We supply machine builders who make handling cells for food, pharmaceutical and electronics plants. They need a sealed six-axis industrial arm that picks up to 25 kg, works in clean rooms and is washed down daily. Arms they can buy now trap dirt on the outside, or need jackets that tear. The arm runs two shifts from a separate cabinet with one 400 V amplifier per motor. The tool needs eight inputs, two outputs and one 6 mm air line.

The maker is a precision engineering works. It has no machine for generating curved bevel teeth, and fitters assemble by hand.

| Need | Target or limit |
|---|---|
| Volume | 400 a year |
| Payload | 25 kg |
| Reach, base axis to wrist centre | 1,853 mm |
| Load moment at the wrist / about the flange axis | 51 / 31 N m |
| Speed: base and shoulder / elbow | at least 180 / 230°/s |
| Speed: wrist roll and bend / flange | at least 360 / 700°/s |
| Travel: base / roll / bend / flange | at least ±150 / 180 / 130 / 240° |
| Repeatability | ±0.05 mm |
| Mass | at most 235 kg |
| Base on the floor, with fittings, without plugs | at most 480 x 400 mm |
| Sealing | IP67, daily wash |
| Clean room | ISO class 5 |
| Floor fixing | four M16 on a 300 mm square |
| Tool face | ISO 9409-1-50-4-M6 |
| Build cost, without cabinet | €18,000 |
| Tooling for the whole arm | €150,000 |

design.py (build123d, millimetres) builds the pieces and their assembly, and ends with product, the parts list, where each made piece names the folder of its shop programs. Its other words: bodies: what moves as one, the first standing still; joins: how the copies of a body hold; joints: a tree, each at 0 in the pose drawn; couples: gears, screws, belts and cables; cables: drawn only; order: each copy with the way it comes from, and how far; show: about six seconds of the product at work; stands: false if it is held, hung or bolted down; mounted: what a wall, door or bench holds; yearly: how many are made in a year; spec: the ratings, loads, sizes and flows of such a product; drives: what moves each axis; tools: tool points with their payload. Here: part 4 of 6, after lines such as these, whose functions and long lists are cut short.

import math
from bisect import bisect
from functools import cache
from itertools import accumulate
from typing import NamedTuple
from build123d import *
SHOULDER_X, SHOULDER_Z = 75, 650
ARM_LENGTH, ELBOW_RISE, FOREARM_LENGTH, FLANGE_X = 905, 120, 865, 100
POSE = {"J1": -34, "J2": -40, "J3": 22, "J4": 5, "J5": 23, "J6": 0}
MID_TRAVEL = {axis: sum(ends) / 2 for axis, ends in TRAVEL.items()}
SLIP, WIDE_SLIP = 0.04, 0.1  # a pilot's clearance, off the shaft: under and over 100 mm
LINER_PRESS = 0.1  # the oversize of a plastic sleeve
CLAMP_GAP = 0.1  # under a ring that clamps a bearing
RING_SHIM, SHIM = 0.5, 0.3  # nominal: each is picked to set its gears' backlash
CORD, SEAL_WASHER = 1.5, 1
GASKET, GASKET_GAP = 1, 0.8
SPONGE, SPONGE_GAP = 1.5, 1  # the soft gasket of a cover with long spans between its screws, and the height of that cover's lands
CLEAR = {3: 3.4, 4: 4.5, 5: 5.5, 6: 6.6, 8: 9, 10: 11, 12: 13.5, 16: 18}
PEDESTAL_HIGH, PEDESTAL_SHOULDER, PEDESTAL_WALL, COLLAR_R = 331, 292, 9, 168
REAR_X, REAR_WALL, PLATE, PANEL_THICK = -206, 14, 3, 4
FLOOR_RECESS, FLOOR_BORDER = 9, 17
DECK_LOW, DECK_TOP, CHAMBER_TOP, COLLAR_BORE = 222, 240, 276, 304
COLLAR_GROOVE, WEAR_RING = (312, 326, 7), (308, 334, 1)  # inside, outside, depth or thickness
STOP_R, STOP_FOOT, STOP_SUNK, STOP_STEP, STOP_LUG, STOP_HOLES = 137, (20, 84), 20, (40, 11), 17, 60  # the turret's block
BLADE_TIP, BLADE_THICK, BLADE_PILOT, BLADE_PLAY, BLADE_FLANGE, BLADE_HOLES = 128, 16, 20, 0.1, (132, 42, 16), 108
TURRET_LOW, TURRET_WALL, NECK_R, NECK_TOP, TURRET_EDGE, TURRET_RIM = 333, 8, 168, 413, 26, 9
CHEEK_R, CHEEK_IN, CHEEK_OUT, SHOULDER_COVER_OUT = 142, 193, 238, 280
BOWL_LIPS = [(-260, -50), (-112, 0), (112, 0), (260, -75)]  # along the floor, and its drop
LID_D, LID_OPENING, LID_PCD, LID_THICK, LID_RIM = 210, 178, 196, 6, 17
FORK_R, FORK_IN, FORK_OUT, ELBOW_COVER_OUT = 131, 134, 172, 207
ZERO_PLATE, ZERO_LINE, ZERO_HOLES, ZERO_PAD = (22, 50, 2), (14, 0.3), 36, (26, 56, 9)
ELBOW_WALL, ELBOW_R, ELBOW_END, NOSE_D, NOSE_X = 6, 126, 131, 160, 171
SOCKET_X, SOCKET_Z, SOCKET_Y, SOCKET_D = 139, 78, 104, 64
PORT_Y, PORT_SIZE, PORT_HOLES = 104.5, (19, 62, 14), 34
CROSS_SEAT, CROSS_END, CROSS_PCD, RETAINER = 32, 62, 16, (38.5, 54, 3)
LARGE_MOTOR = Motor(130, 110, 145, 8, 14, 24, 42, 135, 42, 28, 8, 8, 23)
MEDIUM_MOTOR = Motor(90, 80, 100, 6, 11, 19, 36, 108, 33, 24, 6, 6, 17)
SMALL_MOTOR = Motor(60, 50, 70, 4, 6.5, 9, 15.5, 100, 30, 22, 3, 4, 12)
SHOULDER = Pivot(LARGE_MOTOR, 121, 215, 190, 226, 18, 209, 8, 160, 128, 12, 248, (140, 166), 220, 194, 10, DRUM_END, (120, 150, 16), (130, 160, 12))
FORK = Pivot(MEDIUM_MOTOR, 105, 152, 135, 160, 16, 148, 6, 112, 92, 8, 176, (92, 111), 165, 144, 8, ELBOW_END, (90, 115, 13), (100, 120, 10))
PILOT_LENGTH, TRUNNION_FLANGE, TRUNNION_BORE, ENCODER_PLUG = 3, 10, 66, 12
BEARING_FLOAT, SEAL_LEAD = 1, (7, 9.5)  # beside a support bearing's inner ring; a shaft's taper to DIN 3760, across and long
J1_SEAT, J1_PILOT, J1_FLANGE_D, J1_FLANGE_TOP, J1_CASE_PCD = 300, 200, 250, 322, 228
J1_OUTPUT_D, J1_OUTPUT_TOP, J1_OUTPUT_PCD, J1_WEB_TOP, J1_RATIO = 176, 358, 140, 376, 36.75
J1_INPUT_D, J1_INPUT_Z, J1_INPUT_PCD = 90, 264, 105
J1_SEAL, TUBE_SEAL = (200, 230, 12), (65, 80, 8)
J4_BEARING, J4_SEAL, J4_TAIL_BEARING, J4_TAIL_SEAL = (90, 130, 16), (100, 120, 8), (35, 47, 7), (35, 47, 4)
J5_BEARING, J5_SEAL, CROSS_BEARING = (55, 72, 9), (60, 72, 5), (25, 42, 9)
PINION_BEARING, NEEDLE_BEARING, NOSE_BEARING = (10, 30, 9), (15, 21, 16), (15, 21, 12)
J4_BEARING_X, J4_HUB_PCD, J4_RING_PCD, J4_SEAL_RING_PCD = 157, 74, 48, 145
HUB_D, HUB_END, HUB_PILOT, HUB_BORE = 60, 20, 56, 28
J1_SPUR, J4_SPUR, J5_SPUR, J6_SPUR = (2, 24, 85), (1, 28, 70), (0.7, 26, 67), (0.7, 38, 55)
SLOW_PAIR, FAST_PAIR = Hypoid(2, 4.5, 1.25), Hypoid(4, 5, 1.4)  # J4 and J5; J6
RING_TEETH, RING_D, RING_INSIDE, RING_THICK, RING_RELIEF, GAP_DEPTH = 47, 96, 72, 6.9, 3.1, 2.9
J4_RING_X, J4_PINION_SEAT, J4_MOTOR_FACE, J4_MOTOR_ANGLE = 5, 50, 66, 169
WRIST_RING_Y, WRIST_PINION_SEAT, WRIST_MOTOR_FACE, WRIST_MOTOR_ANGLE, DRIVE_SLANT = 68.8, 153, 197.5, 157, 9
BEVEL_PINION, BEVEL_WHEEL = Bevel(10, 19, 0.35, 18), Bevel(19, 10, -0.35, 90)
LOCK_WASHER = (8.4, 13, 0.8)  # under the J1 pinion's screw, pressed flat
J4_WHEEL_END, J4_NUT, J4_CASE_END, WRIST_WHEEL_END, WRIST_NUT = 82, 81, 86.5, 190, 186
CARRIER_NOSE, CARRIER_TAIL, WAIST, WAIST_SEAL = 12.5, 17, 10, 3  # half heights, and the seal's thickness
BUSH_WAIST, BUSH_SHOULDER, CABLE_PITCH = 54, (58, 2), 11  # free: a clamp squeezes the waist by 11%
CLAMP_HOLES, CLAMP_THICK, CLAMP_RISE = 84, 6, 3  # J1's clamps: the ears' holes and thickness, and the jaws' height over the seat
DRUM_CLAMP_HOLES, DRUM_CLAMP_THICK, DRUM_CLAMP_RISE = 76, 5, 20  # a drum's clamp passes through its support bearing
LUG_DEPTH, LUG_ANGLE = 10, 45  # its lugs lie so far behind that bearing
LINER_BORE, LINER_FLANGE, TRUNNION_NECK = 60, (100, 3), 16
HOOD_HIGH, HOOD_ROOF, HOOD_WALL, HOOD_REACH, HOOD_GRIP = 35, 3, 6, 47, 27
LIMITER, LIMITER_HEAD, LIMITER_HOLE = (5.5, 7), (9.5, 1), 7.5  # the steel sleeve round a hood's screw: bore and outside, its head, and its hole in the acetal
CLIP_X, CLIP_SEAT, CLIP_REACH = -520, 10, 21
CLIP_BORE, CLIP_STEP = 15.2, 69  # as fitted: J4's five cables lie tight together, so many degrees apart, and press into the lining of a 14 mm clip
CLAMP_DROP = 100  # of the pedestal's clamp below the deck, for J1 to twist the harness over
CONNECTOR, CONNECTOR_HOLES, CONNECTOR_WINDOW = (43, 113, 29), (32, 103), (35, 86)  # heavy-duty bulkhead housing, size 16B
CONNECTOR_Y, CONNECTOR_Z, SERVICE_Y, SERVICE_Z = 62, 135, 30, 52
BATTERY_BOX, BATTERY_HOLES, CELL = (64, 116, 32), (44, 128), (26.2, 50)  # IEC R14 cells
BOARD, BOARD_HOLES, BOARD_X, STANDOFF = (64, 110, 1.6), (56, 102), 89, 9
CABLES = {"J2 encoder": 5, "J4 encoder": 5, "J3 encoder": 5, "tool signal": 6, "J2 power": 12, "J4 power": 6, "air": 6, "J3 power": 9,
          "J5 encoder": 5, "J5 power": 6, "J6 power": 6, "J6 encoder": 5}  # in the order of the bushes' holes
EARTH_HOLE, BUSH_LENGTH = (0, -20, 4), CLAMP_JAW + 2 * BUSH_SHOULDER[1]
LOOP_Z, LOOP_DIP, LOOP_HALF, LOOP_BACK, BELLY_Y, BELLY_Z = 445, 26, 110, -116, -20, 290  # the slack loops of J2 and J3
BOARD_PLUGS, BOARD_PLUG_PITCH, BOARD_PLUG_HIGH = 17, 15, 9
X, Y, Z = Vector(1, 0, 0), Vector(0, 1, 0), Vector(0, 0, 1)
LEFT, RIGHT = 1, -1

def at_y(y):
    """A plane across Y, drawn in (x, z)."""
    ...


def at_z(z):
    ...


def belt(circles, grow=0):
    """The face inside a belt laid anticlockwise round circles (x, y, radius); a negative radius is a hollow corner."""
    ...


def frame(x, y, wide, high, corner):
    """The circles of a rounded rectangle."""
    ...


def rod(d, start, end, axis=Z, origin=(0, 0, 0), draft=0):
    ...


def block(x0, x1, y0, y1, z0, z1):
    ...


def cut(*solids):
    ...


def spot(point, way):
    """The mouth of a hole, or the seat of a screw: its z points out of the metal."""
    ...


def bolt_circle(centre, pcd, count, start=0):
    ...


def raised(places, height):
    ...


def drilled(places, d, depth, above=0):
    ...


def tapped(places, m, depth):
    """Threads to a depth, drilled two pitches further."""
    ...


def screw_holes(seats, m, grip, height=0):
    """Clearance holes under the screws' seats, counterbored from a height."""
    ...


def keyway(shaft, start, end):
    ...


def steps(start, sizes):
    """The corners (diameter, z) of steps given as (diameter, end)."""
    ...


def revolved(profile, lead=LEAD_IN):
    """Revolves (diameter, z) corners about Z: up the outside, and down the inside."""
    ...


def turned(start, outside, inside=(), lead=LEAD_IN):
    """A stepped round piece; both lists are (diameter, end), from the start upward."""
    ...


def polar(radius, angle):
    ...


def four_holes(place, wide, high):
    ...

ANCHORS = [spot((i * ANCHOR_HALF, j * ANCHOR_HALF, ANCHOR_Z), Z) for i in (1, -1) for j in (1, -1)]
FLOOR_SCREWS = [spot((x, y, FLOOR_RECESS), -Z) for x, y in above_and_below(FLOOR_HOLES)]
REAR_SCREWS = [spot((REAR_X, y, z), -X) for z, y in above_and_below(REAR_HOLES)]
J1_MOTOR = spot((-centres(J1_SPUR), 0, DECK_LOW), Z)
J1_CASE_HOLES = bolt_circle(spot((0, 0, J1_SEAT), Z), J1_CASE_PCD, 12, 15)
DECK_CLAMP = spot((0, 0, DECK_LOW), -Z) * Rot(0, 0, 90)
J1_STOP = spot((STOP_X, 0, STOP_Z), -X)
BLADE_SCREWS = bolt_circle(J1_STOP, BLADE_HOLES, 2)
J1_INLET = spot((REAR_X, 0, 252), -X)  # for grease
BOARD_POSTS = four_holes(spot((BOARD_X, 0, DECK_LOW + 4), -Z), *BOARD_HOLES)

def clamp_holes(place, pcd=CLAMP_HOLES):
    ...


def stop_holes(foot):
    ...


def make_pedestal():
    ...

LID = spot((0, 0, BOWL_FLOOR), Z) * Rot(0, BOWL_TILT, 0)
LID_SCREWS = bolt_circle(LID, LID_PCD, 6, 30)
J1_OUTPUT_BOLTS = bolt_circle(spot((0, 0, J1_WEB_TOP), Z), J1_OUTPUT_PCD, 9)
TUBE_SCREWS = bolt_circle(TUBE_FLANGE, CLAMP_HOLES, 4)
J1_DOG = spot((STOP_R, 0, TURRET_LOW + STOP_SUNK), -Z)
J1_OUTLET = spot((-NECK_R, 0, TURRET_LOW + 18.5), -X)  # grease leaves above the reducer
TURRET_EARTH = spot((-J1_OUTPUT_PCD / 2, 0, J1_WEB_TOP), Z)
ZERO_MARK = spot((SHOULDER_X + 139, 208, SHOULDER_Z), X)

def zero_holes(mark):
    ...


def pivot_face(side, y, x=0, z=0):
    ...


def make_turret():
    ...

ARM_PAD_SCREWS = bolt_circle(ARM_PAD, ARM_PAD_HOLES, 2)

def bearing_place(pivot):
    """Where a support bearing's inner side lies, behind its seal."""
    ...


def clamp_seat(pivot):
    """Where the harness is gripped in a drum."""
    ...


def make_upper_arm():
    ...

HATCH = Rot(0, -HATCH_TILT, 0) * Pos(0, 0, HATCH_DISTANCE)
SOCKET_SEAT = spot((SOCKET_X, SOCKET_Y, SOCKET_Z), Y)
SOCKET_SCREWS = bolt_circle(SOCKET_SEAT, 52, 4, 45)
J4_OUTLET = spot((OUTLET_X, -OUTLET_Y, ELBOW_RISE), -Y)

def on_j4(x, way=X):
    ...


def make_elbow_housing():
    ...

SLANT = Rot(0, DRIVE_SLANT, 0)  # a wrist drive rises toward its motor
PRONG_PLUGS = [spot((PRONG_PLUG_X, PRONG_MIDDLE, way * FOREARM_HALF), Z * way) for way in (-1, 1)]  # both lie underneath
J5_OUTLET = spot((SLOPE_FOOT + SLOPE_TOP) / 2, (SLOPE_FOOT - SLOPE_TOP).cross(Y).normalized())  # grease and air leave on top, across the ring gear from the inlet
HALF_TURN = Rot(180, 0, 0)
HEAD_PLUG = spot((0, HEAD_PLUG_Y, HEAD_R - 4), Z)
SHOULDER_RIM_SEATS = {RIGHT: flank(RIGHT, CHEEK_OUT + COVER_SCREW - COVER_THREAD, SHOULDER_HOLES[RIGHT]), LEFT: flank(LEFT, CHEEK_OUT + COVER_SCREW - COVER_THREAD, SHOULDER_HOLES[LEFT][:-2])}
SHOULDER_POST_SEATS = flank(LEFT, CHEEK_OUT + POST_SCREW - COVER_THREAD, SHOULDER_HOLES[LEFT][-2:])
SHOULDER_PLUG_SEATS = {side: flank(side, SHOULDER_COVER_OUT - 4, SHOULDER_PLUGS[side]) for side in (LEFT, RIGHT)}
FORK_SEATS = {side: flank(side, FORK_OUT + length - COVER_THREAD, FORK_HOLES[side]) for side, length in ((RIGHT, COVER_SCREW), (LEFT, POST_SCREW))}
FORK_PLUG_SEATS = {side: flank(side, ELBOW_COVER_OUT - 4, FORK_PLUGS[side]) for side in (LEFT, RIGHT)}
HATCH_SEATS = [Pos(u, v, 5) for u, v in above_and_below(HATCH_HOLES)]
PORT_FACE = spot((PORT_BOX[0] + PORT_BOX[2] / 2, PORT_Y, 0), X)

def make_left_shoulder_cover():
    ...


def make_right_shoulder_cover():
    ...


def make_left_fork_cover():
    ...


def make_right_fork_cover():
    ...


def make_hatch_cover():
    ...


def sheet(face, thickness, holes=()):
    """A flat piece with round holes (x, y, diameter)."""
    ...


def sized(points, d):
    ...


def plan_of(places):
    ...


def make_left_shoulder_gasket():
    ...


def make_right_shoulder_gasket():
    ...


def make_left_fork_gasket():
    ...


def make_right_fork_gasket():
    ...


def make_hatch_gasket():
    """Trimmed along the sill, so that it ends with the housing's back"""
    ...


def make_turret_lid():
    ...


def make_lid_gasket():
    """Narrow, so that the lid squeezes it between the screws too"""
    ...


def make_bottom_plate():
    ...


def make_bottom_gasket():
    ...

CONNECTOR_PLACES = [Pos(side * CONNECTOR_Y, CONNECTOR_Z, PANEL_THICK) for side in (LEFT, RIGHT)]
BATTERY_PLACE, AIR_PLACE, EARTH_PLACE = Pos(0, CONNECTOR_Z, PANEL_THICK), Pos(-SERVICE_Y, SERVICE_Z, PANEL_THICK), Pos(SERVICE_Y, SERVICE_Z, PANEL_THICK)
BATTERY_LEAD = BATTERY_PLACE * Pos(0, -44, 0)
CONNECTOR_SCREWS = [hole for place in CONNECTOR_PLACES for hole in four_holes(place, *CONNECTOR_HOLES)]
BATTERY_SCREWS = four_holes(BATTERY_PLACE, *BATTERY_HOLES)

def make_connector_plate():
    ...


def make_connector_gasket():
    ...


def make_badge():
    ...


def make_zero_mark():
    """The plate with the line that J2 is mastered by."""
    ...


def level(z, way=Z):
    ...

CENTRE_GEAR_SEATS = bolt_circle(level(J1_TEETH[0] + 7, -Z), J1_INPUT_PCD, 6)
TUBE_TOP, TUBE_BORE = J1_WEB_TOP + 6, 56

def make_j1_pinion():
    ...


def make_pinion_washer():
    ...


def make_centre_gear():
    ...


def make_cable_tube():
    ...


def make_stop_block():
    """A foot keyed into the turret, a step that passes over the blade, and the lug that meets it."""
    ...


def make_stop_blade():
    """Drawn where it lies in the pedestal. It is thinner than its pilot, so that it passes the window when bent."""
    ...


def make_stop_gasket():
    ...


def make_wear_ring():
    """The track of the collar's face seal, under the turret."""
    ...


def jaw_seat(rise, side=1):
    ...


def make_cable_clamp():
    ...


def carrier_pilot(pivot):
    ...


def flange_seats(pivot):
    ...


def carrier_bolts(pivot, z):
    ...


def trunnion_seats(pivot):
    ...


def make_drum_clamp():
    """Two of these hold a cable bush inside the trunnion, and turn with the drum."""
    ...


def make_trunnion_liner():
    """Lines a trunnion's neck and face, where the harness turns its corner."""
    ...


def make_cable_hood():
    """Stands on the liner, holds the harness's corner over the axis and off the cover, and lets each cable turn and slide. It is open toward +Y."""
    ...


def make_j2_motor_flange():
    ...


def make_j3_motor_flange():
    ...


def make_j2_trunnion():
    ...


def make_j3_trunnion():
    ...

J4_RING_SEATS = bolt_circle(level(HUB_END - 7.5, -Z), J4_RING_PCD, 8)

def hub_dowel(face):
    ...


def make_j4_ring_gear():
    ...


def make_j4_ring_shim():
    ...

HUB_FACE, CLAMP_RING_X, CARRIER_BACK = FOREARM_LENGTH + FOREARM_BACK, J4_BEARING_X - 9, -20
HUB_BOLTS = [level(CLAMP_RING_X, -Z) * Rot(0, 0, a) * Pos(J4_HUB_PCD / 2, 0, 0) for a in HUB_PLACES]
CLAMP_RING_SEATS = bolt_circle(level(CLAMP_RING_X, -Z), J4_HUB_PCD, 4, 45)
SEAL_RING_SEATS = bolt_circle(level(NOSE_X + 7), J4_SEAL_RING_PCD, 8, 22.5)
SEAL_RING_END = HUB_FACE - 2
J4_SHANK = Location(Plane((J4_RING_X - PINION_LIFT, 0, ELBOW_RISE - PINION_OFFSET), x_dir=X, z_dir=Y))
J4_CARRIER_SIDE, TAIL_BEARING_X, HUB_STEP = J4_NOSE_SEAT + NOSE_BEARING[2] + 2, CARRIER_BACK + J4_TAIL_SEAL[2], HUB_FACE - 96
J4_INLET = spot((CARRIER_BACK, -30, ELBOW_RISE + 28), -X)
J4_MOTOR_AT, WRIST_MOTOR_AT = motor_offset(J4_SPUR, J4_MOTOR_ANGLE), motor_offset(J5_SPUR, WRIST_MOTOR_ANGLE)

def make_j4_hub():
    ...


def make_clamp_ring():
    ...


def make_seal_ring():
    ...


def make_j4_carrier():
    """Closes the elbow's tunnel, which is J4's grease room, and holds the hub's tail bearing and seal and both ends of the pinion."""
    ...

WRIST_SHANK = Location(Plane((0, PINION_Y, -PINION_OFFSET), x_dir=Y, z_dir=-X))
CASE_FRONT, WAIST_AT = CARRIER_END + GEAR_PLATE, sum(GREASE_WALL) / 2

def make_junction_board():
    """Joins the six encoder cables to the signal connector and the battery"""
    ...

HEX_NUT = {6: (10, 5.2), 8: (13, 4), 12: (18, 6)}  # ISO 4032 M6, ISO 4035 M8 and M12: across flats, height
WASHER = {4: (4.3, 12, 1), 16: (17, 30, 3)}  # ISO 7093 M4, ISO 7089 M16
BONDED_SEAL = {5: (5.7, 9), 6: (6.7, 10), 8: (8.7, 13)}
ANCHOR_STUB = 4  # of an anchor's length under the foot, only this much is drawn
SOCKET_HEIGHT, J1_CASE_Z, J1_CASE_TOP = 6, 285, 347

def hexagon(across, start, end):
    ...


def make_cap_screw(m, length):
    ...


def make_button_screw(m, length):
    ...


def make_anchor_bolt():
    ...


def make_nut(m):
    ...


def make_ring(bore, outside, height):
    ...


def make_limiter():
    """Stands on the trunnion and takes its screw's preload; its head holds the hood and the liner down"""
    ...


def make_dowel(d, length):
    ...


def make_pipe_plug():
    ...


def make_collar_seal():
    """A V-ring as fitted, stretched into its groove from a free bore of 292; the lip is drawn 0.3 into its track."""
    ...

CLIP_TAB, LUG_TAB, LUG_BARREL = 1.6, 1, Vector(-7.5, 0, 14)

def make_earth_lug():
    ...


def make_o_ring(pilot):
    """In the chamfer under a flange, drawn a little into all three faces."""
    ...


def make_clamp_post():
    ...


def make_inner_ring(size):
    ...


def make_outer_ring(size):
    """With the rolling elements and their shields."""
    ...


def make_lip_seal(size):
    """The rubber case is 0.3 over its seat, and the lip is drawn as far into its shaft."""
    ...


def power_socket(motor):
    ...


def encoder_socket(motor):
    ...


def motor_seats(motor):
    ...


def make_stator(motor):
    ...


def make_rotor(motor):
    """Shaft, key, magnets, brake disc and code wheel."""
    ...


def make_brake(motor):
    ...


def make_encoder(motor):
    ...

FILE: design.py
def plug_exit(size):
    """Where the cable leaves a right-angle plug, along its x."""
    return Vector(1.2 * size, 0, size / 2 + 3.5)


@cache
def make_plug(size):
    with BuildPart() as plug:
        turned(0, [(size + 3, size + 4)], [(size, SOCKET_HEIGHT + 0.5), (0, size + 4)])
        add(rod(size - 2, size / 2 + 0.2, plug_exit(size).X, X, (0, 0, plug_exit(size).Z)))
    return plug.part


def make_j1_reducer_case():
    with BuildPart() as case:
        turned(J1_CASE_Z, [(J1_PILOT - WIDE_SLIP, J1_SEAT), (J1_FLANGE_D, J1_FLANGE_TOP), (J1_PILOT, J1_CASE_TOP)], [(J1_OUTPUT_D + 0.1, J1_SEAT), (J1_OUTPUT_D + 10.1, J1_FLANGE_TOP), (J1_OUTPUT_D + 0.1, J1_CASE_TOP)], 1)
        drilled(raised(J1_CASE_HOLES, J1_FLANGE_TOP - J1_SEAT), CLEAR[10], J1_FLANGE_TOP - J1_SEAT)
    return case.part


J1_OUTPUT_THREADS, J1_INPUT_THREADS = raised(J1_OUTPUT_BOLTS, J1_OUTPUT_TOP - J1_WEB_TOP), bolt_circle(level(J1_INPUT_Z, -Z), J1_INPUT_PCD, 6)


def make_j1_reducer_output():
    with BuildPart() as output:
        turned(J1_CASE_Z, [(J1_OUTPUT_D - WIDE_SLIP, J1_SEAT + 0.1), (J1_OUTPUT_D + 10, J1_FLANGE_TOP - 0.1), (J1_OUTPUT_D - WIDE_SLIP, J1_OUTPUT_TOP)],
               [(J1_INPUT_D + 0.1, J1_SEAT), (J1_INPUT_D + 8.1, J1_FLANGE_TOP), (J1_INPUT_D + 0.1, J1_CASE_TOP), (TUBE_SEAL[0] + 5, J1_OUTPUT_TOP)])
        tapped(J1_OUTPUT_THREADS, 12, 20)
    return output.part


def make_j1_reducer_input():
    with BuildPart() as shaft:
        turned(J1_INPUT_Z - 4, [(J1_INPUT_D - SLIP, J1_INPUT_Z), (J1_INPUT_PCD + 15, J1_INPUT_Z + 15), (J1_INPUT_D, J1_SEAT + 0.1), (J1_INPUT_D + 8, J1_FLANGE_TOP - 0.1), (J1_INPUT_D, J1_CASE_TOP - 1)],
               [(TUBE_SEAL[0] + 5, J1_CASE_TOP - 1)])
        tapped(J1_INPUT_THREADS, 6, 11)
    return shaft.part


def case_seats(pivot):
    return bolt_circle(level(pivot.seat + pivot.flange), pivot.pcd, 16, 11.25)


def input_end(pivot):
    return pivot.carrier_end - 8


def make_reducer_case(pivot):
    """Its barrel is the drum seal's track, and begins with a taper that lifts the lip."""
    start, end, bore = pivot.plate[1] + 0.5, pivot.seat + pivot.flange, pivot.carrier_d + 0.1
    outside = steps(start + SEAL_LEAD[1], [(pivot.pilot - WIDE_SLIP, pivot.seat), (pivot.flange_d, end)])
    with BuildPart() as case:
        revolved([(pivot.pilot - SEAL_LEAD[0], start), *outside, *steps(start, [(bore, start + 14), (bore + 10, end - 10), (bore, end)])[::-1]], 1)
        drilled(case_seats(pivot), CLEAR[pivot.screw], pivot.flange)
    return case.part


def make_reducer_carrier(pivot):
    """With the plugs by which its grease is changed."""
    face, end, bore = pivot.plate[1], pivot.seat + pivot.flange, pivot.motor.shaft + 16.1
    with BuildPart() as carrier:
        turned(face - PILOT_LENGTH, [(carrier_pilot(pivot) - SLIP, face), (pivot.carrier_d, face + 14.6), (pivot.carrier_d + 10, end - 10.1), (pivot.carrier_d, pivot.carrier_end)],
               [(bore, end - 20), (bore + 8, end - 8), (bore, pivot.carrier_end)])
        screw_holes(carrier_bolts(pivot, pivot.carrier_end - 6), pivot.carrier_screw, pivot.carrier_end - 6 - face, 6)
        add([place * hexagon(10, 0, 4) for place in bolt_circle(level(pivot.carrier_end), 0.64 * pivot.carrier_pcd, 2)])
    return carrier.part


def make_reducer_input(pivot):
    motor, end = pivot.motor, pivot.seat + pivot.flange
    start, tip, d = pivot.plate[0] + motor.collar, pivot.plate[0] + motor.reach + 1, motor.shaft + 16
    with BuildPart() as shaft:
        turned(start, [(d, end - 19.9), (d + 8, end - 8.1), (d, input_end(pivot))], [(motor.shaft, tip), (CLEAR[motor.end_screw], input_end(pivot))], 0.3)
        keyway(motor.shaft, start, tip)
    return shaft.part


def bush_hole(k):
    return Vector((k % 4 - 1.5) * CABLE_PITCH, (k // 4 - 1) * CABLE_PITCH)


@cache
def make_cable_bush():
    """Drawn free, with a hole of each cable's size. Its clamp squeezes the waist, at about 0.6 MPa, and a 6 mm cable then holds 55 N; the shoulders keep it in."""
    shoulder, thick = BUSH_SHOULDER
    with BuildPart() as bush:
        turned(0, [(shoulder, thick), (BUSH_WAIST, BUSH_LENGTH - thick), (shoulder, BUSH_LENGTH)], lead=0)
        cut(*[rod(d, 0, BUSH_LENGTH, origin=bush_hole(k)) for k, d in enumerate(CABLES.values())], rod(EARTH_HOLE[2], 0, BUSH_LENGTH, origin=(*EARTH_HOLE[:2], 0)))
    return bush.part


@cache
def make_connector():
    wide, long, high = CONNECTOR
    with BuildPart() as connector:
        extrude(belt(frame(0, 0, wide, long, 4)), 4, dir=Z)
        extrude(belt(frame(0, 0, wide, long - 20, 4)), high, dir=Z)
        extrude(at_z(high) * belt(frame(0, 0, wide - 7, long - 27, 2)), 14, dir=-Z, mode=Mode.SUBTRACT)
        extrude(belt(frame(0, 0, CONNECTOR_WINDOW[0] - 1, CONNECTOR_WINDOW[1] - 1, 2)), PANEL_THICK, dir=-Z)
        drilled(four_holes(level(4), *CONNECTOR_HOLES), CLEAR[4], 4)
    return connector.part


BATTERY_LID_SCREWS = bolt_circle(level(BATTERY_BOX[2]), BATTERY_BOX[1] - 8, 2, 90)
CELL_PLACES = [place * Rot(-90, 0, 0) * Pos(0, 0, -CELL[1] / 2) for place in four_holes(level(BATTERY_BOX[2] - CELL[0] / 2), CELL[0] + 2, CELL[1])]


def make_battery_box():
    wide, long, high = BATTERY_BOX
    with BuildPart() as box:
        extrude(belt(frame(0, 0, BATTERY_HOLES[0] + 12, BATTERY_HOLES[1] + 12, 5)), 4, dir=Z)
        extrude(belt(frame(0, 0, wide, long, 5)), high, dir=Z)
        cut(*[block(side * 1, side * (CELL[0] + 1), -CELL[1], CELL[1], high - CELL[0], high) for side in (1, -1)])
        drilled(four_holes(level(4), *BATTERY_HOLES), CLEAR[4], 4)
        tapped(BATTERY_LID_SCREWS, 4, 9)
    return box.part


def make_battery_lid():
    return sheet(belt(frame(0, 0, *BATTERY_BOX[:2], 5)), PLATE, sized(plan_of(BATTERY_LID_SCREWS), CLEAR[4]))


@cache
def make_cell():
    with BuildPart() as cell:
        turned(0, [(CELL[0], CELL[1] - 1.5), (7.5, CELL[1])])
    return cell.part


def make_air_inlet():
    with BuildPart() as union:
        turned(-16, [(12, 0), (17, 5), (13, 16)], [(6, -4), (4, 4), (6, 16)])
    return union.part


def make_air_fitting():
    with BuildPart() as fitting:
        turned(-4, [(5, 0), (10, 17)], [(2.5, 4), (6, 17)])
    return fitting.part


def make_tool_socket():
    """The socket for the tool's signals, with its cap."""
    with BuildPart() as socket:
        turned(-16, [(30, 0), (SOCKET_D, 10), (40, 24)], lead=2)
        screw_holes(bolt_circle(level(6), 52, 4, 45), 4, 6, 4)
        cut(*[place * rod(4, 0, 12) for place in bolt_circle(level(13), 42, 12, 15)])
    return socket.part



BASE = Pos(0, 0, ANCHOR_STUB) * Rot(0, 0, -90)
TURRET = BASE * Rot(0, 0, POSE["J1"])
ARM = TURRET * Pos(SHOULDER_X, 0, SHOULDER_Z) * Rot(0, POSE["J2"], 0)
ELBOW = ARM * Pos(0, 0, ARM_LENGTH) * Rot(0, POSE["J3"], 0)
FOREARM = ELBOW * Pos(FOREARM_LENGTH, 0, ELBOW_RISE) * Rot(POSE["J4"], 0, 0)
HEAD = FOREARM * Rot(0, POSE["J5"], 0)
FLANGE = HEAD * Rot(POSE["J6"], 0, 0) * Location(Plane((0, 0, 0), x_dir=Z, z_dir=X))
PANEL = BASE * Location(Plane((REAR_X - GASKET_GAP, 0, 0), x_dir=-Y, z_dir=-X))
BOARD_PLACE = BASE * spot((BOARD_X, 0, DECK_LOW + 4 - STANDOFF), -Z)
BADGE_PLACE = TURRET * LID * Pos(BOWL_LIPS[2][0], 0, 0) * Rot(0, math.degrees(math.atan2(-BOWL_LIPS[3][1], BOWL_LIPS[3][0] - BOWL_LIPS[2][0])), 0) * Pos(22, 0, 0)
SQUEEZE, ON_GASKET = (GASKET - GASKET_GAP) / 2, GASKET_GAP + PANEL_THICK

# Each pivot seen along its axis: the two cheeks of the fork, and the two ends of the drum
J2_RIGHT, J2_LEFT = [TURRET * pivot_face(side, 0, SHOULDER_X, SHOULDER_Z) for side in (RIGHT, LEFT)]
J3_RIGHT, J3_LEFT = [ARM * pivot_face(side, 0, 0, ARM_LENGTH) for side in (RIGHT, LEFT)]
J2_DRUM, J2_DRUM_LEFT, J3_DRUM, J3_DRUM_LEFT = [link * pivot_face(side, 0) for link in (ARM, ELBOW) for side in (RIGHT, LEFT)]
J4_AXIS = ELBOW * on_j4(0)
HUB = J4_AXIS * Rot(0, 0, POSE["J4"])
PRONGS = [FOREARM, FOREARM * HALF_TURN]
PRONG_AXES = [prong * pivot_face(LEFT, 0) for prong in PRONGS]
TRUNNIONS = [HEAD * pivot_face(side, 0) for side in (LEFT, RIGHT)]
BEVEL_RATIO = BEVEL_WHEEL.teeth / BEVEL_PINION.teeth
CROSS_SHAFT = HEAD * Rot(0, BEVEL_RATIO * POSE["J6"], 0) * pivot_face(RIGHT, 0)
NOSE = HEAD * spot((0, 0, 0), X)
CLAMPS = [BASE * DECK_CLAMP * level(CLAMP_DROP), TURRET * level(TUBE_TOP)]
DRUM_CLAMPS = [ARM * clamp_seat(SHOULDER), ELBOW * clamp_seat(FORK)]
HALVES = [Rot(0, 0, angle) for angle in (0, 180)]
LINERS = [left * level(pivot.seat + TRUNNION_FLANGE) for left, pivot in ((J2_LEFT, SHOULDER), (J3_LEFT, FORK))]


def meshing(spur, wheel_angle, bearing):
    """The angle of a pinion that lies on a bearing from its wheel, tooth in gap."""
    _, pinion, wheel = spur
    return bearing + 180 + 180 / pinion - (wheel_angle - bearing) * wheel / pinion


# The hypoid drives of J4, J5 and J6; the cross shaft turns with both wrist axes
SLOW_RATIO, FAST_RATIO = RING_TEETH / SLOW_PAIR.starts, RING_TEETH / FAST_PAIR.starts
WRIST_DRIVES = [prong * SLANT for prong in PRONGS]
SHANKS = [ELBOW * J4_SHANK, *(drive * WRIST_SHANK for drive in WRIST_DRIVES)]
PINION_ANGLES = [SLOW_RATIO * (180 - POSE["J4"]), SLOW_RATIO * (DRIVE_SLANT - POSE["J5"]), FAST_RATIO * (DRIVE_SLANT + POSE["J5"] + BEVEL_RATIO * POSE["J6"])]
PINIONS = [shank_place * Rot(0, 0, angle) for shank_place, angle in zip(SHANKS, PINION_ANGLES)]
PINION_SEATS, PINION_NUTS = [J4_PINION_SEAT, WRIST_PINION_SEAT, WRIST_PINION_SEAT], [J4_NUT, WRIST_NUT, WRIST_NUT]


def pinion_bearings(places):
    return [place * level(seat + k * PINION_BEARING[2]) for place, seat in zip(places, PINION_SEATS) for k in (0, 1)]


# The six motors: their faces, and how far housing and rotor are turned
MOTOR_SIZES = [LARGE_MOTOR, LARGE_MOTOR, MEDIUM_MOTOR, SMALL_MOTOR, SMALL_MOTOR, SMALL_MOTOR]
MOTOR_FACES = [BASE * J1_MOTOR, J2_DRUM * level(SHOULDER.plate[0]), J3_DRUM * level(FORK.plate[0]), SHANKS[0] * Pos(J4_MOTOR_AT) * level(J4_MOTOR_FACE),
               *(shank_place * Pos(WRIST_MOTOR_AT) * level(WRIST_MOTOR_FACE, -Z) for shank_place in SHANKS[1:])]
ROTOR_ANGLES = [meshing(J1_SPUR, 0, 180), 0, 0, meshing(J4_SPUR, PINION_ANGLES[0], J4_MOTOR_ANGLE),
                -meshing(J5_SPUR, PINION_ANGLES[1], WRIST_MOTOR_ANGLE), -meshing(J6_SPUR, PINION_ANGLES[2], WRIST_MOTOR_ANGLE)]
MOTORS = [face * Rot(0, 0, angle) for face, angle in zip(MOTOR_FACES, (0, 180, 180, 180, 270, 270))]
ENCODERS = MOTORS[:4] + [place * Rot(0, 0, 180) for place in MOTORS[4:]]
ROTORS = [face * Rot(0, 0, angle) for face, angle in zip(MOTOR_FACES, ROTOR_ANGLES)]
POWER_PLUGS = [place * power_socket(motor) * Rot(0, 0, angle) for place, motor, angle in zip(MOTORS, MOTOR_SIZES, (-90, 0, 0, -90, 0, 0))]
ENCODER_PLUGS = [place * encoder_socket(motor) * Rot(0, 0, angle) for place, motor, angle in zip(ENCODERS, MOTOR_SIZES, (-90, 0, 0, -90, 0, 0))]


def on(link, places, height=0):
    return [link * place for place in raised(places, height)]


def on_each(links, places, height=0):
    return [place for link in links for place in on(link, places, height)]


def gasket_place(side, face, thick=GASKET, gap=GASKET_GAP):
    return Location(at_y(side * (face + gap / 2) + thick / 2))


def drum_bush(link, axis, pivot):
    """Clocked so that the cables run straight through the trunnion at mid travel; the slack loop in the turret has turned the bundle over."""
    end = bearing_place(pivot) - LUG_DEPTH + DRUM_CLAMP_RISE - BUSH_SHOULDER[1] + BUSH_LENGTH
    return link * Rot(0, 180 - MID_TRAVEL[axis], 0) * spot((0, end, 0), -Y)


def reducer_seal(pivot):
    return pivot.pilot, pivot.plate_d, pivot.seal[2]


PLATE_SCREWS = on(BASE, FLOOR_SCREWS + REAR_SCREWS, ON_GASKET)
GREASE_PORTS = [BASE * J1_INLET, HEAD * HEAD_PLUG, ELBOW * J4_INLET, ELBOW * J4_OUTLET]
PIPE_PORTS = [TURRET * J1_OUTLET, *(prong * port for prong, port in zip(PRONGS, PRONG_PLUGS)), FOREARM * J5_OUTLET]
LEAK_TEST_PORTS = on(TURRET, SHOULDER_PLUG_SEATS[RIGHT] + SHOULDER_PLUG_SEATS[LEFT]) + on(ARM, FORK_PLUG_SEATS[LEFT])

EARTH_SEAT = PANEL * EARTH_PLACE * level(-PANEL_THICK, -Z)
PORT = FOREARM * PORT_FACE
BUSH_RISE = CLAMP_RISE - BUSH_SHOULDER[1]
BUSHES = [BASE * level(DECK_LOW - CLAMP_DROP - BUSH_RISE - BUSH_LENGTH), CLAMPS[1] * level(BUSH_RISE), drum_bush(ARM, "J2", SHOULDER), drum_bush(ELBOW, "J3", FORK)]
JAW_SEATS = on_each(CLAMPS, [half * jaw_seat(CLAMP_RISE) for half in HALVES]) + on_each(DRUM_CLAMPS, [half * jaw_seat(DRUM_CLAMP_RISE) for half in HALVES])
CROSS_BEARINGS = [level(CROSS_SEAT + k * CROSS_BEARING[2]) for k in (0, 1)]
CARRIER_SEALS = [level(WAIST_AT - WAIST_SEAL / 2) * Rot(0, 0, angle) for angle in (0, 180)]


# ---------------------------------------------------------------- Harness
# A cable is laid through corners (body, point), each rounded with its bend radius.
# Every cable that passes an axis is polyurethane-sheathed robot torsion cable, of the class for 450 degrees each way over 0.5 m; J1 and J4 allow no lesser one. The air line is polyurethane tube.
# J1 twists the bundle over the 260 mm between two clamps, where it is laid with 8 mm of slack; it is drawn straight
# The other clamps lie just past each axis, on the link that it turns, so each is the fixed-side clamp of the next axis, and no plug takes any twist.
# J2: from the turret's clamp to the arm's, 0.83 m or more; 120 degrees each way from mid travel are 145 a metre.
# J3: from the arm's clamp to the elbow's, 1.06 m or more; 152 degrees each way are 143 a metre. J4 twists 0.7 m.
# Were all of the twist to stay in the trunnion, an outer cable would draw in 13 mm at J2 and 22 at J3: the turret's loop can give 300 mm, the arm's belly 55.

LINKS = {"base": BASE, "turret": TURRET, "upper arm": ARM, "elbow": ELBOW, "forearm": FOREARM}
BEND = 3.4
J4_BUNDLE = ["J5 power", "J5 encoder", "air", "J6 encoder", "J6 power"]


def xyz(vector):
    return [round(value, 4) for value in vector]


def via(body, *points):
    return [(body, (LINKS[body] * Pos(point)).position) for point in points]


def ending(body, place, *points):
    return [(body, (place * Pos(point)).position) for point in points]


def into_plug(body, place, size, straight):
    return ending(body, place, plug_exit(size) + X * straight, plug_exit(size))


def into_power_plug(body, axis, straight):
    return into_plug(body, POWER_PLUGS[axis - 1], MOTOR_SIZES[axis - 1].plug, straight)


def into_encoder_plug(body, axis, straight):
    return into_plug(body, ENCODER_PLUGS[axis - 1], ENCODER_PLUG, straight)


def board_plug(axis):
    return Vector(-BOARD_PLUGS, (axis - 3.5) * BOARD_PLUG_PITCH, BOARD[2] + BOARD_PLUG_HIGH)


TRUNK_PLUG, BATTERY_PLUG = Vector(BOARD_PLUGS + 5, -12, BOARD[2] + BOARD_PLUG_HIGH), Vector(BOARD_PLUGS + 5, 32, BOARD[2] + BOARD_PLUG_HIGH)


def from_board(plug, z):
    top = (BASE.inverse() * BOARD_PLACE * Pos(plug)).position
    return via("base", top, (top.X, top.Y, z))


def from_connector(side, z):
    """Out of a base connector, and round the J1 motor."""
    return via("base", (REAR_X, side * CONNECTOR_Y, z), (REAR_X + 18, side * CONNECTOR_Y, z), (-145, side * 92, z))


def through_bush(body, k, name, beyond):
    """From a corner just before a drum's bush, through it, and on to one so far beyond its outer face."""
    hole = bush_hole(list(CABLES).index(name))
    return ending(body, BUSHES[k], hole - Z * CABLES[name], hole + Z * beyond)


def trunk_route(name):
    """From the pedestal through the J1 tube, the left cheek and the J2 trunnion; all but J2's cables go on through the arm to the J3 trunnion."""
    k = list(CABLES).index(name)
    x, y, _ = bush_hole(k)
    row, z = y / CABLE_PITCH, 40 + 4 * k
    if "encoder" in name:
        route = from_board(board_plug(int(name[1])), z)
    elif name == "air":
        route = via("base", (REAR_X + 12, SERVICE_Y, SERVICE_Z), (REAR_X + 32, SERVICE_Y, SERVICE_Z), (-150, 100, SERVICE_Z + 8), (x, 100, z))
    else:
        side, pin = (LEFT, 165) if name == "tool signal" else (RIGHT, 87 + 13 * int(name[1]))
        route = from_connector(side, pin) + via("base", (x, side * 92, z))
    route += via("base", (x, y, z), (x, y, DECK_LOW - CLAMP_DROP))
    # J2's slack loop goes round the back of the turret's bowl, and turns the bundle over
    high = LOOP_Z + 9 * row - 0.35 * x
    first, back = high if row >= 0 else LOOP_Z - LOOP_DIP + 3, high - LOOP_DIP / 2
    route += via("turret", (x, y, J1_WEB_TOP), (x, y, first), (x, -LOOP_HALF - x, high - LOOP_DIP), (LOOP_BACK - x, -LOOP_HALF - x, back), (LOOP_BACK - x, LOOP_HALF - 8 + x, back))
    x, y, row = -x, -y, -row
    j2_y, j3_y = [pivot.seat + TRUNNION_FLANGE + LINER_FLANGE[1] + (HOOD_HIGH - HOOD_ROOF) / 2 + 7.5 * row for pivot in (SHOULDER, FORK)]
    route += via("turret", (26 + x, 144 - x + 2 * row, 416 - 9 * row - 0.3 * x), (48 + x, 208 + 8 * row, 468 - 5 * row), (56 + x, j2_y + 6, 535 - 3 * row), (SHOULDER_X + x, j2_y, 592), (SHOULDER_X + x, j2_y, SHOULDER_Z + y))
    if name.startswith("J2"):
        return route
    # J3's slack loop bellies across the arm's trunk
    return route + through_bush("upper arm", 2, name, 70 - 9 * row) + via("upper arm", (x - 14, BELLY_Y + 9 * row, BELLY_Z), (x - 14, 100 + 9 * row, 540), (0.8 * x - 14, 141 + 7 * row, 655),
                                                                        (0.8 * x - 12, 153 + 6 * row, 730), (x, j3_y, 810), (x, j3_y, ARM_LENGTH + y))


def into_elbow(name, beyond):
    return through_bush("elbow", 3, name, beyond)


def forearm_route(name):
    """Behind the J4 motor, through the hub, and along the forearm's axis through its clip."""
    k, middle, step = J4_BUNDLE.index(name), len(J4_BUNDLE) // 2, 360 / len(J4_BUNDLE)
    a, b, _ = polar(5.6, math.radians(step * k))
    down, left, _ = polar((CLIP_BORE - CABLES[name]) / 2, math.radians(step * middle + CLIP_STEP * (k - middle)))
    return into_elbow(name, 34 + a) + via("elbow", (-96 + b, 78 - a, 8 + b), (-91 + b, 66 - a, 124 - a), (-68 + b, b, ELBOW_RISE - a), (CARRIER_BACK, b, ELBOW_RISE - a)) + \
        via("forearm", (CLIP_X - 6, left, -down), (CLIP_X + 28, left, -down))


def laid(route, d, finish="black rubber"):
    through = [(route[0][0], route[0][1], route[1][1] - route[0][1])]
    for (_, before), (body, corner), (_, after) in zip(route, route[1:], route[2:]):
        coming, going = (corner - before).normalized(), (after - corner).normalized()
        leg = BEND * d * math.tan(math.radians(coming.get_angle(going)) / 2)
        through += [(body, corner - coming * leg, coming), (body, corner + going * leg, going)] if leg > 1 else [(body, corner, coming + going)]
    through.append((route[-1][0], route[-1][1], route[-1][1] - route[-2][1]))
    return {"d": d, "finish": finish, "through": [[body, xyz(at), xyz(heading.normalized())] for body, at, heading in through]}


BRANCHES = {
    "J2 power": through_bush("upper arm", 2, "J2 power", 27) + via("upper arm", (42, 109, -2), (-14, 87, -77)) + into_power_plug("upper arm", 2, 40),
    "J2 encoder": through_bush("upper arm", 2, "J2 encoder", 32) + via("upper arm", (29, 108, -1)) + into_encoder_plug("upper arm", 2, 12),
    "J3 power": into_elbow("J3 power", 33) + via("elbow", (-26, 84, 11)) + into_power_plug("elbow", 3, 23),
    "J3 encoder": into_elbow("J3 encoder", 33) + via("elbow", (5, 94, -19)) + into_encoder_plug("elbow", 3, 17),
    "J4 power": into_elbow("J4 power", 44) + via("elbow", (-78, 74, -22), (-86, 20, 10)) + into_power_plug("elbow", 4, 36),
    "J4 encoder": into_elbow("J4 encoder", 49) + via("elbow", (-70, 76, -34), (-92, 20, -14), (-100, -59, 20)) + into_encoder_plug("elbow", 4, 30),
    "tool signal": into_elbow("tool signal", 47) + via("elbow", (84, 72, 22), (100, 62, SOCKET_Z - 12), (SOCKET_X, 62, SOCKET_Z), (SOCKET_X, SOCKET_Y - 16, SOCKET_Z)),
    "J5 power": forearm_route("J5 power") + into_power_plug("forearm", 5, 60),
    "J5 encoder": forearm_route("J5 encoder") + into_encoder_plug("forearm", 5, 40),
    "J6 power": forearm_route("J6 power") + via("forearm", (-366, -12, 22)) + into_power_plug("forearm", 6, 8),
    "J6 encoder": forearm_route("J6 encoder") + into_encoder_plug("forearm", 6, 40),
    "air": forearm_route("air") + via("forearm", (-462, PORT_Y, 0)) + ending("forearm", PORT, -Z * 17),
}
FROM_STUD = via("base", (REAR_X + 6.2, -SERVICE_Y, SERVICE_Z), (-180, -SERVICE_Y, SERVICE_Z))
TURRET_BOND = via("base", (-160, -84, 36), (EARTH_HOLE[0], -84, 36), (*EARTH_HOLE[:2], 36), (*EARTH_HOLE[:2], DECK_LOW - CLAMP_DROP)) + \
    via("turret", (*EARTH_HOLE[:2], J1_WEB_TOP), (*EARTH_HOLE[:2], 412), (-45, -26, 412)) + ending("turret", TURRET * TURRET_EARTH, LUG_BARREL + Z * 22, LUG_BARREL)

HARNESS = [
    *(laid(trunk_route(name) + BRANCHES[name], d, "blue plastic" if name == "air" else "orange rubber" if "power" in name else "black rubber") for name, d in CABLES.items()),
    laid(from_connector(RIGHT, 100) + into_power_plug("base", 1, 78), CABLES["J2 power"], "orange rubber"),  # J1 power
    laid(from_board(board_plug(1), 31) + into_encoder_plug("base", 1, 40), 5),  # J1 encoder
    laid(from_board(TRUNK_PLUG, 135) + via("base", (60, 92, 135)) + from_connector(LEFT, 135)[::-1], 8),  # encoder trunk
    laid(from_board(BATTERY_PLUG, 60) + via("base", (40, -112, 84), (-184, -104, 91), (-184, 0, 91)) + ending("base", PANEL, BATTERY_LEAD.position), 4, "red rubber"),  # battery
    laid(FROM_STUD + via("base", (-180, -CONNECTOR_Y, 94), (REAR_X, -CONNECTOR_Y, 94)), 4, "green rubber"),  # earth
    laid(FROM_STUD + TURRET_BOND, EARTH_HOLE[2], "green rubber"),  # turret's earth
]


if __name__ == "__main__":
    assembly = Compound(children=[
        BASE * make_pedestal(),  # Pedestal-1
        *[place * make_ring(*WASHER[16]) for place in on(BASE, ANCHORS)],  # Anchor washer
        *[place * make_anchor_bolt() for place in on(BASE, ANCHORS, WASHER[16][2])],  # Anchor bolt
        BASE * level(FLOOR_RECESS - GASKET + SQUEEZE) * make_bottom_gasket(),  # Bottom gasket-1
        BASE * level(FLOOR_RECESS - ON_GASKET) * make_bottom_plate(),  # Bottom plate-1
        PANEL * level(SQUEEZE - GASKET) * make_connector_gasket(),  # Connector gasket-1
        PANEL * make_connector_plate(),  # Connector plate-1
        *[place * make_button_screw(5, 12) for place in PLATE_SCREWS],  # Plate screw
        PANEL * CONNECTOR_PLACES[0] * make_connector(),  # Power connector-1
        PANEL * CONNECTOR_PLACES[1] * make_connector(),  # Signal connector-1
        PANEL * BATTERY_PLACE * make_battery_box(),  # Battery box-1
        *[place * make_button_screw(4, 8) for place in on(PANEL, CONNECTOR_SCREWS + BATTERY_SCREWS, 4)],  # Panel screw
        *[place * make_cell() for place in on(PANEL * BATTERY_PLACE, CELL_PLACES)],  # Cell
        PANEL * BATTERY_PLACE * level(BATTERY_BOX[2]) * make_battery_lid(),  # Battery lid-1
        *[place * make_button_screw(4, 10) for place in on(PANEL * BATTERY_PLACE, BATTERY_LID_SCREWS, PLATE)],  # Battery lid screw
        PANEL * AIR_PLACE * make_air_inlet(),  # Air inlet-1
        PANEL * AIR_PLACE * level(-PANEL_THICK, -Z) * make_nut(12),  # Air inlet nut-1
        EARTH_SEAT * make_ring(*BONDED_SEAL[6], SEAL_WASHER),  # Earth stud seal-1
        EARTH_SEAT * level(SEAL_WASHER) * make_cap_screw(6, 20),  # Earth stud-1
        *[place * make_nut(6) for place in on(PANEL * EARTH_PLACE, [level(0), level(HEX_NUT[6][1])])],  # Earth nut
        *[place * make_ring(3.2, 6, STANDOFF) for place in on(BASE, BOARD_POSTS)],  # Board spacer
        BOARD_PLACE * make_junction_board(),  # Junction board-1
        *[place * make_button_screw(3, 16) for place in on(BASE, BOARD_POSTS, STANDOFF + BOARD[2])],  # Board screw
        *[place * make_ring(*BONDED_SEAL[8], SEAL_WASHER) for place in GREASE_PORTS + LEAK_TEST_PORTS],  # Plug seal
        *[place * make_button_screw(8, 10) for place in raised(GREASE_PORTS, SEAL_WASHER)],  # Grease plug
        *[place * make_pipe_plug() for place in raised(PIPE_PORTS, -0.3)],  # Pipe plug
        *[place * make_button_screw(8, 10) for place in raised(LEAK_TEST_PORTS, SEAL_WASHER)],  # Leak test plug

        *[place * make_stator(LARGE_MOTOR) for place in MOTORS[:2]],  # Large stator
        *[place * make_rotor(LARGE_MOTOR) for place in ROTORS[:2]],  # Large rotor
        *[place * make_brake(LARGE_MOTOR) for place in MOTORS[:2]],  # Large brake
        *[place * make_encoder(LARGE_MOTOR) for place in ENCODERS[:2]],  # Large encoder
        MOTORS[2] * make_stator(MEDIUM_MOTOR),  # Medium stator-1
        ROTORS[2] * make_rotor(MEDIUM_MOTOR),  # Medium rotor-1
        MOTORS[2] * make_brake(MEDIUM_MOTOR),  # Medium brake-1
        ENCODERS[2] * make_encoder(MEDIUM_MOTOR),  # Medium encoder-1
        *[place * make_stator(SMALL_MOTOR) for place in MOTORS[3:]],  # Small stator
        *[place * make_rotor(SMALL_MOTOR) for place in ROTORS[3:]],  # Small rotor
        *[place * make_brake(SMALL_MOTOR) for place in MOTORS[3:]],  # Small brake
        *[place * make_encoder(SMALL_MOTOR) for place in ENCODERS[3:]],  # Small encoder
        *[place * make_cap_screw(8, 25) for place in on_each(MOTORS[:2], motor_seats(LARGE_MOTOR))],  # Large motor screw
        *[place * make_cap_screw(6, 20) for place in on(MOTORS[2], motor_seats(MEDIUM_MOTOR))],  # Medium motor screw
        *[place * make_cap_screw(4, 12) for place in on_each(MOTORS[3:], motor_seats(SMALL_MOTOR))],  # Small motor screw
        *[place * make_plug(LARGE_MOTOR.plug) for place in POWER_PLUGS[:2]],  # Large power plug
        POWER_PLUGS[2] * make_plug(MEDIUM_MOTOR.plug),  # Medium power plug-1
        *[place * make_plug(SMALL_MOTOR.plug) for place in POWER_PLUGS[3:]],  # Small power plug
        *[place * make_plug(ENCODER_PLUG) for place in ENCODER_PLUGS],  # Encoder plug

        ROTORS[0] * make_j1_pinion(),  # J1 pinion-1
        ROTORS[0] * level(LARGE_MOTOR.reach + 0.5) * make_pinion_washer(),  # Pinion washer-1
        ROTORS[0] * level(LARGE_MOTOR.reach + 0.5 + PLATE) * make_ring(*LOCK_WASHER),  # J1 pinion lock washer-1
        ROTORS[0] * level(LARGE_MOTOR.reach + 0.5 + PLATE + LOCK_WASHER[2]) * make_button_screw(8, 16),  # J1 pinion screw-1
        BASE * make_centre_gear(),  # Centre gear-1
        *[place * make_cap_screw(6, 20) for place in on(BASE, CENTRE_GEAR_SEATS)],  # Centre gear screw
        BASE * make_j1_reducer_case(),  # J1 reducer case-1
        TURRET * make_j1_reducer_output(),  # J1 reducer output-1
        BASE * make_j1_reducer_input(),  # J1 reducer input-1
        *[place * make_cap_screw(10, 35) for place in on(BASE, J1_CASE_HOLES, J1_FLANGE_TOP - J1_SEAT)],  # J1 case screw
        BASE * level(J1_SEAT) * make_o_ring(J1_PILOT),  # J1 O-ring-1
        BASE * level(DECK_TOP, -Z) * make_lip_seal(TUBE_SEAL),  # Tube seal-1
        TURRET * J1_DOG * make_stop_block(),  # Stop block-1
        *[place * make_cap_screw(10, 40) for place in on(TURRET * J1_DOG, stop_holes(level(STOP_SUNK)))],  # Stop screw
        BASE * J1_STOP * level(SQUEEZE - GASKET) * make_stop_gasket(),  # Stop gasket-1
        BASE * make_stop_blade(),  # Stop blade-1
        *[place * make_cap_screw(12, 40) for place in on(BASE, BLADE_SCREWS, BLADE_FLANGE[2])],  # Stop blade screw
        BASE * level(PEDESTAL_HIGH - COLLAR_GROOVE[2]) * make_collar_seal(),  # Collar seal-1
        TURRET * level(TURRET_LOW, -Z) * make_wear_ring(),  # Wear ring-1
        TURRET * make_turret(),  # Turret-1
        TURRET * level(TURRET_LOW + 1 + J1_SEAL[2], -Z) * make_lip_seal(J1_SEAL),  # J1 seal-1
        *[place * make_cap_screw(12, 35) for place in on(TURRET, J1_OUTPUT_BOLTS)],  # J1 output screw
        TURRET * make_cable_tube(),  # Cable tube-1
        *[place * make_cap_screw(5, 12) for place in on(TURRET, TUBE_SCREWS[1::2], TUBE_TOP - J1_WEB_TOP)],  # Tube screw
        *[place * make_clamp_post() for place in on(BASE, clamp_holes(DECK_CLAMP))],  # Clamp post
        *[place * make_cable_clamp() for place in on_each(CLAMPS, HALVES)],  # Cable clamp
        *[place * make_cable_bush() for place in BUSHES],  # Cable bush
        *[place * make_cap_screw(5, 20) for place in on(CLAMPS[1], clamp_holes(level(CLAMP_THICK)))],  # Tube clamp screw
        *[place * make_cap_screw(5, 12) for place in on(CLAMPS[0], clamp_holes(level(CLAMP_THICK)))],  # Clamp screw
        *[place * make_drum_clamp() for place in on_each(DRUM_CLAMPS, HALVES)],  # Drum clamp
        *[place * make_button_screw(5, 16) for place in on_each(DRUM_CLAMPS, clamp_holes(level(DRUM_CLAMP_THICK), DRUM_CLAMP_HOLES))],  # Drum clamp screw
        *[place * make_cap_screw(4, 20) for place in JAW_SEATS],  # Jaw screw
        *[place * make_trunnion_liner() for place in LINERS],  # Trunnion liner
        *[place * make_cable_hood() for place in raised(LINERS, LINER_FLANGE[1])],  # Cable hood
        *[place * make_limiter() for place in on_each(LINERS, clamp_holes(level(0)))],  # Hood sleeve
        *[place * make_cap_screw(5, 40) for place in on_each(LINERS, clamp_holes(level(LINER_FLANGE[1] + HOOD_GRIP + LIMITER_HEAD[1])))],  # Hood screw
        TURRET * TURRET_EARTH * make_earth_lug(),  # Earth lug-1
        TURRET * TURRET_EARTH * level(LUG_TAB) * make_cap_screw(5, 10),  # Earth lug screw-1
        TURRET * LID * level(-SQUEEZE) * make_lid_gasket(),  # Lid gasket-1
        TURRET * LID * level(GASKET_GAP) * make_turret_lid(),  # Turret lid-1
        *[place * make_button_screw(5, 16) for place in on(TURRET, LID_SCREWS, GASKET_GAP + LID_THICK)],  # Lid screw
        BADGE_PLACE * make_badge(),  # Badge-1
        TURRET * ZERO_MARK * make_zero_mark(),  # Zero mark-1
        *[place * make_button_screw(4, 8) for place in on(TURRET, zero_holes(ZERO_MARK), ZERO_PLATE[2])],  # Zero mark screw
        TURRET * gasket_place(LEFT, CHEEK_OUT, SPONGE, SPONGE_GAP) * make_left_shoulder_gasket(),  # Left shoulder gasket-1
        TURRET * make_left_shoulder_cover(),  # Left shoulder cover-1
        TURRET * gasket_place(RIGHT, CHEEK_OUT) * make_right_shoulder_gasket(),  # Right shoulder gasket-1
        TURRET * make_right_shoulder_cover(),  # Right shoulder cover-1
        *[place * make_cap_screw(6, 20) for place in on(TURRET, SHOULDER_RIM_SEATS[LEFT] + SHOULDER_RIM_SEATS[RIGHT])],  # Shoulder cover screw
        *[place * make_cap_screw(6, 35) for place in on(TURRET, SHOULDER_POST_SEATS)],  # Shoulder post screw

        ARM * make_upper_arm(),  # Upper arm-1
        J2_DRUM * make_j2_motor_flange(),  # J2 motor flange-1
        *[place * make_cap_screw(10, 30) for place in on(J2_DRUM, flange_seats(SHOULDER))],  # J2 flange screw
        J2_RIGHT * make_reducer_case(SHOULDER),  # J2 reducer case-1
        J2_DRUM * make_reducer_carrier(SHOULDER),  # J2 reducer carrier-1
        J2_DRUM * make_reducer_input(SHOULDER),  # J2 reducer input-1
        *[place * make_cap_screw(8, 30) for place in on(J2_RIGHT, case_seats(SHOULDER))],  # J2 case screw
        *[place * make_cap_screw(12, 90) for place in on(J2_DRUM, carrier_bolts(SHOULDER, SHOULDER.carrier_end - 6))],  # J2 carrier screw
        J2_DRUM * level(input_end(SHOULDER)) * make_cap_screw(8, 70),  # J2 draw screw-1
        J2_DRUM * level(SHOULDER.drum_end, -Z) * make_lip_seal(reducer_seal(SHOULDER)),  # J2 reducer seal-1
        *[place * make_o_ring(SHOULDER.pilot) for place in on_each([J2_RIGHT, J2_LEFT], [level(SHOULDER.seat)])],  # J2 O-ring
        J2_LEFT * make_j2_trunnion(),  # J2 trunnion-1
        *[place * make_cap_screw(8, 20) for place in on(J2_LEFT, trunnion_seats(SHOULDER))],  # J2 trunnion screw
        J2_LEFT * level(bearing_place(SHOULDER)) * make_inner_ring(SHOULDER.bearing),  # J2 bearing inner ring-1
        J2_DRUM_LEFT * level(bearing_place(SHOULDER)) * make_outer_ring(SHOULDER.bearing),  # J2 bearing outer ring-1
        J2_DRUM_LEFT * level(SHOULDER.drum_end - SHOULDER.seal[2]) * make_lip_seal(SHOULDER.seal),  # J2 trunnion seal-1
        *[place * make_button_screw(6, 8) for place in on(ARM, ARM_PAD_SCREWS)],  # Arm pad screw
        ARM * gasket_place(LEFT, FORK_OUT, SPONGE, SPONGE_GAP) * make_left_fork_gasket(),  # Left fork gasket-1
        ARM * make_left_fork_cover(),  # Left fork cover-1
        *[place * make_cap_screw(6, 35) for place in on(ARM, FORK_SEATS[LEFT])],  # Left fork cover screw
        ARM * gasket_place(RIGHT, FORK_OUT, SPONGE, SPONGE_GAP) * make_right_fork_gasket(),  # Right fork gasket-1
        ARM * make_right_fork_cover(),  # Right fork cover-1
        *[place * make_cap_screw(6, 20) for place in on(ARM, FORK_SEATS[RIGHT])],  # Right fork cover screw

        ELBOW * make_elbow_housing(),  # Elbow housing-1
        J3_DRUM * make_j3_motor_flange(),  # J3 motor flange-1
        *[place * make_cap_screw(8, 20) for place in on(J3_DRUM, flange_seats(FORK))],  # J3 flange screw
        J3_RIGHT * make_reducer_case(FORK),  # J3 reducer case-1
        J3_DRUM * make_reducer_carrier(FORK),  # J3 reducer carrier-1
        J3_DRUM * make_reducer_input(FORK),  # J3 reducer input-1
        *[place * make_cap_screw(6, 25) for place in on(J3_RIGHT, case_seats(FORK))],  # J3 case screw
        *[place * make_cap_screw(8, 70) for place in on(J3_DRUM, carrier_bolts(FORK, FORK.carrier_end - 6))],  # J3 carrier screw
        J3_DRUM * level(input_end(FORK)) * make_cap_screw(6, 50),  # J3 draw screw-1
        J3_DRUM * level(FORK.drum_end, -Z) * make_lip_seal(reducer_seal(FORK)),  # J3 reducer seal-1
        *[place * make_o_ring(FORK.pilot) for place in on_each([J3_RIGHT, J3_LEFT], [level(FORK.seat)])],  # J3 O-ring
        J3_LEFT * make_j3_trunnion(),  # J3 trunnion-1
        *[place * make_cap_screw(6, 20) for place in on(J3_LEFT, trunnion_seats(FORK))],  # J3 trunnion screw
        J3_LEFT * level(bearing_place(FORK)) * make_inner_ring(FORK.bearing),  # J3 bearing inner ring-1
        J3_DRUM_LEFT * level(bearing_place(FORK)) * make_outer_ring(FORK.bearing),  # J3 bearing outer ring-1
        J3_DRUM_LEFT * level(FORK.drum_end - FORK.seal[2]) * make_lip_seal(FORK.seal),  # J3 trunnion seal-1
        ELBOW * HATCH * level((SPONGE_GAP - SPONGE) / 2) * make_hatch_gasket(),  # Hatch gasket-1
        ELBOW * HATCH * make_hatch_cover(),  # Hatch cover-1
        *[place * make_cap_screw(5, 12) for place in on(ELBOW * HATCH, HATCH_SEATS)],  # Hatch screw
        ELBOW * SOCKET_SEAT * make_tool_socket(),  # Tool socket-1
        *[place * make_cap_screw(4, 12) for place in on(ELBOW, SOCKET_SCREWS, 6)],  # Socket screw

        HUB * make_j4_hub(),  # J4 hub-1
        HUB * level(CARRIER_BACK) * make_ring(HUB_BORE - 3, HUB_BORE + LINER_PRESS, HUB_STEP - CARRIER_BACK),  # Hub liner-1

        HUB * level(J4_BEARING_X) * make_inner_ring(J4_BEARING),  # J4 bearing inner ring-1
        J4_AXIS * level(J4_BEARING_X) * make_outer_ring(J4_BEARING),  # J4 bearing outer ring-1
        HUB * make_clamp_ring(),  # Clamp ring-1
        *[place * make_cap_screw(6, 20) for place in on(HUB, CLAMP_RING_SEATS)],  # Clamp ring screw
        *[place * make_cap_screw(6, 50) for place in on(HUB, HUB_BOLTS)],  # Hub screw
        J4_AXIS * level(NOSE_X + CLAMP_GAP / 2) * make_o_ring(J4_BEARING[1]),  # J4 O-ring-1
        J4_AXIS * make_seal_ring(),  # Seal ring-1
        J4_AXIS * level(SEAL_RING_END - J4_SEAL[2]) * make_lip_seal(J4_SEAL),  # J4 seal-1
        *[place * make_cap_screw(5, 16) for place in on(J4_AXIS, SEAL_RING_SEATS)],  # Seal ring screw
        HUB * level(HUB_END - RING_SHIM) * make_j4_ring_shim(),  # J4 ring shim-1
        HUB * make_j4_ring_gear(),  # J4 ring gear-1
        *[place * make_cap_screw(5, 16) for place in on(HUB, J4_RING_SEATS)],  # J4 ring screw
        HUB * hub_dowel(level(HUB_END - 6)) * make_dowel(5, 12),  # J4 ring dowel-1
        ELBOW * make_j4_carrier(),  # J4 carrier-1
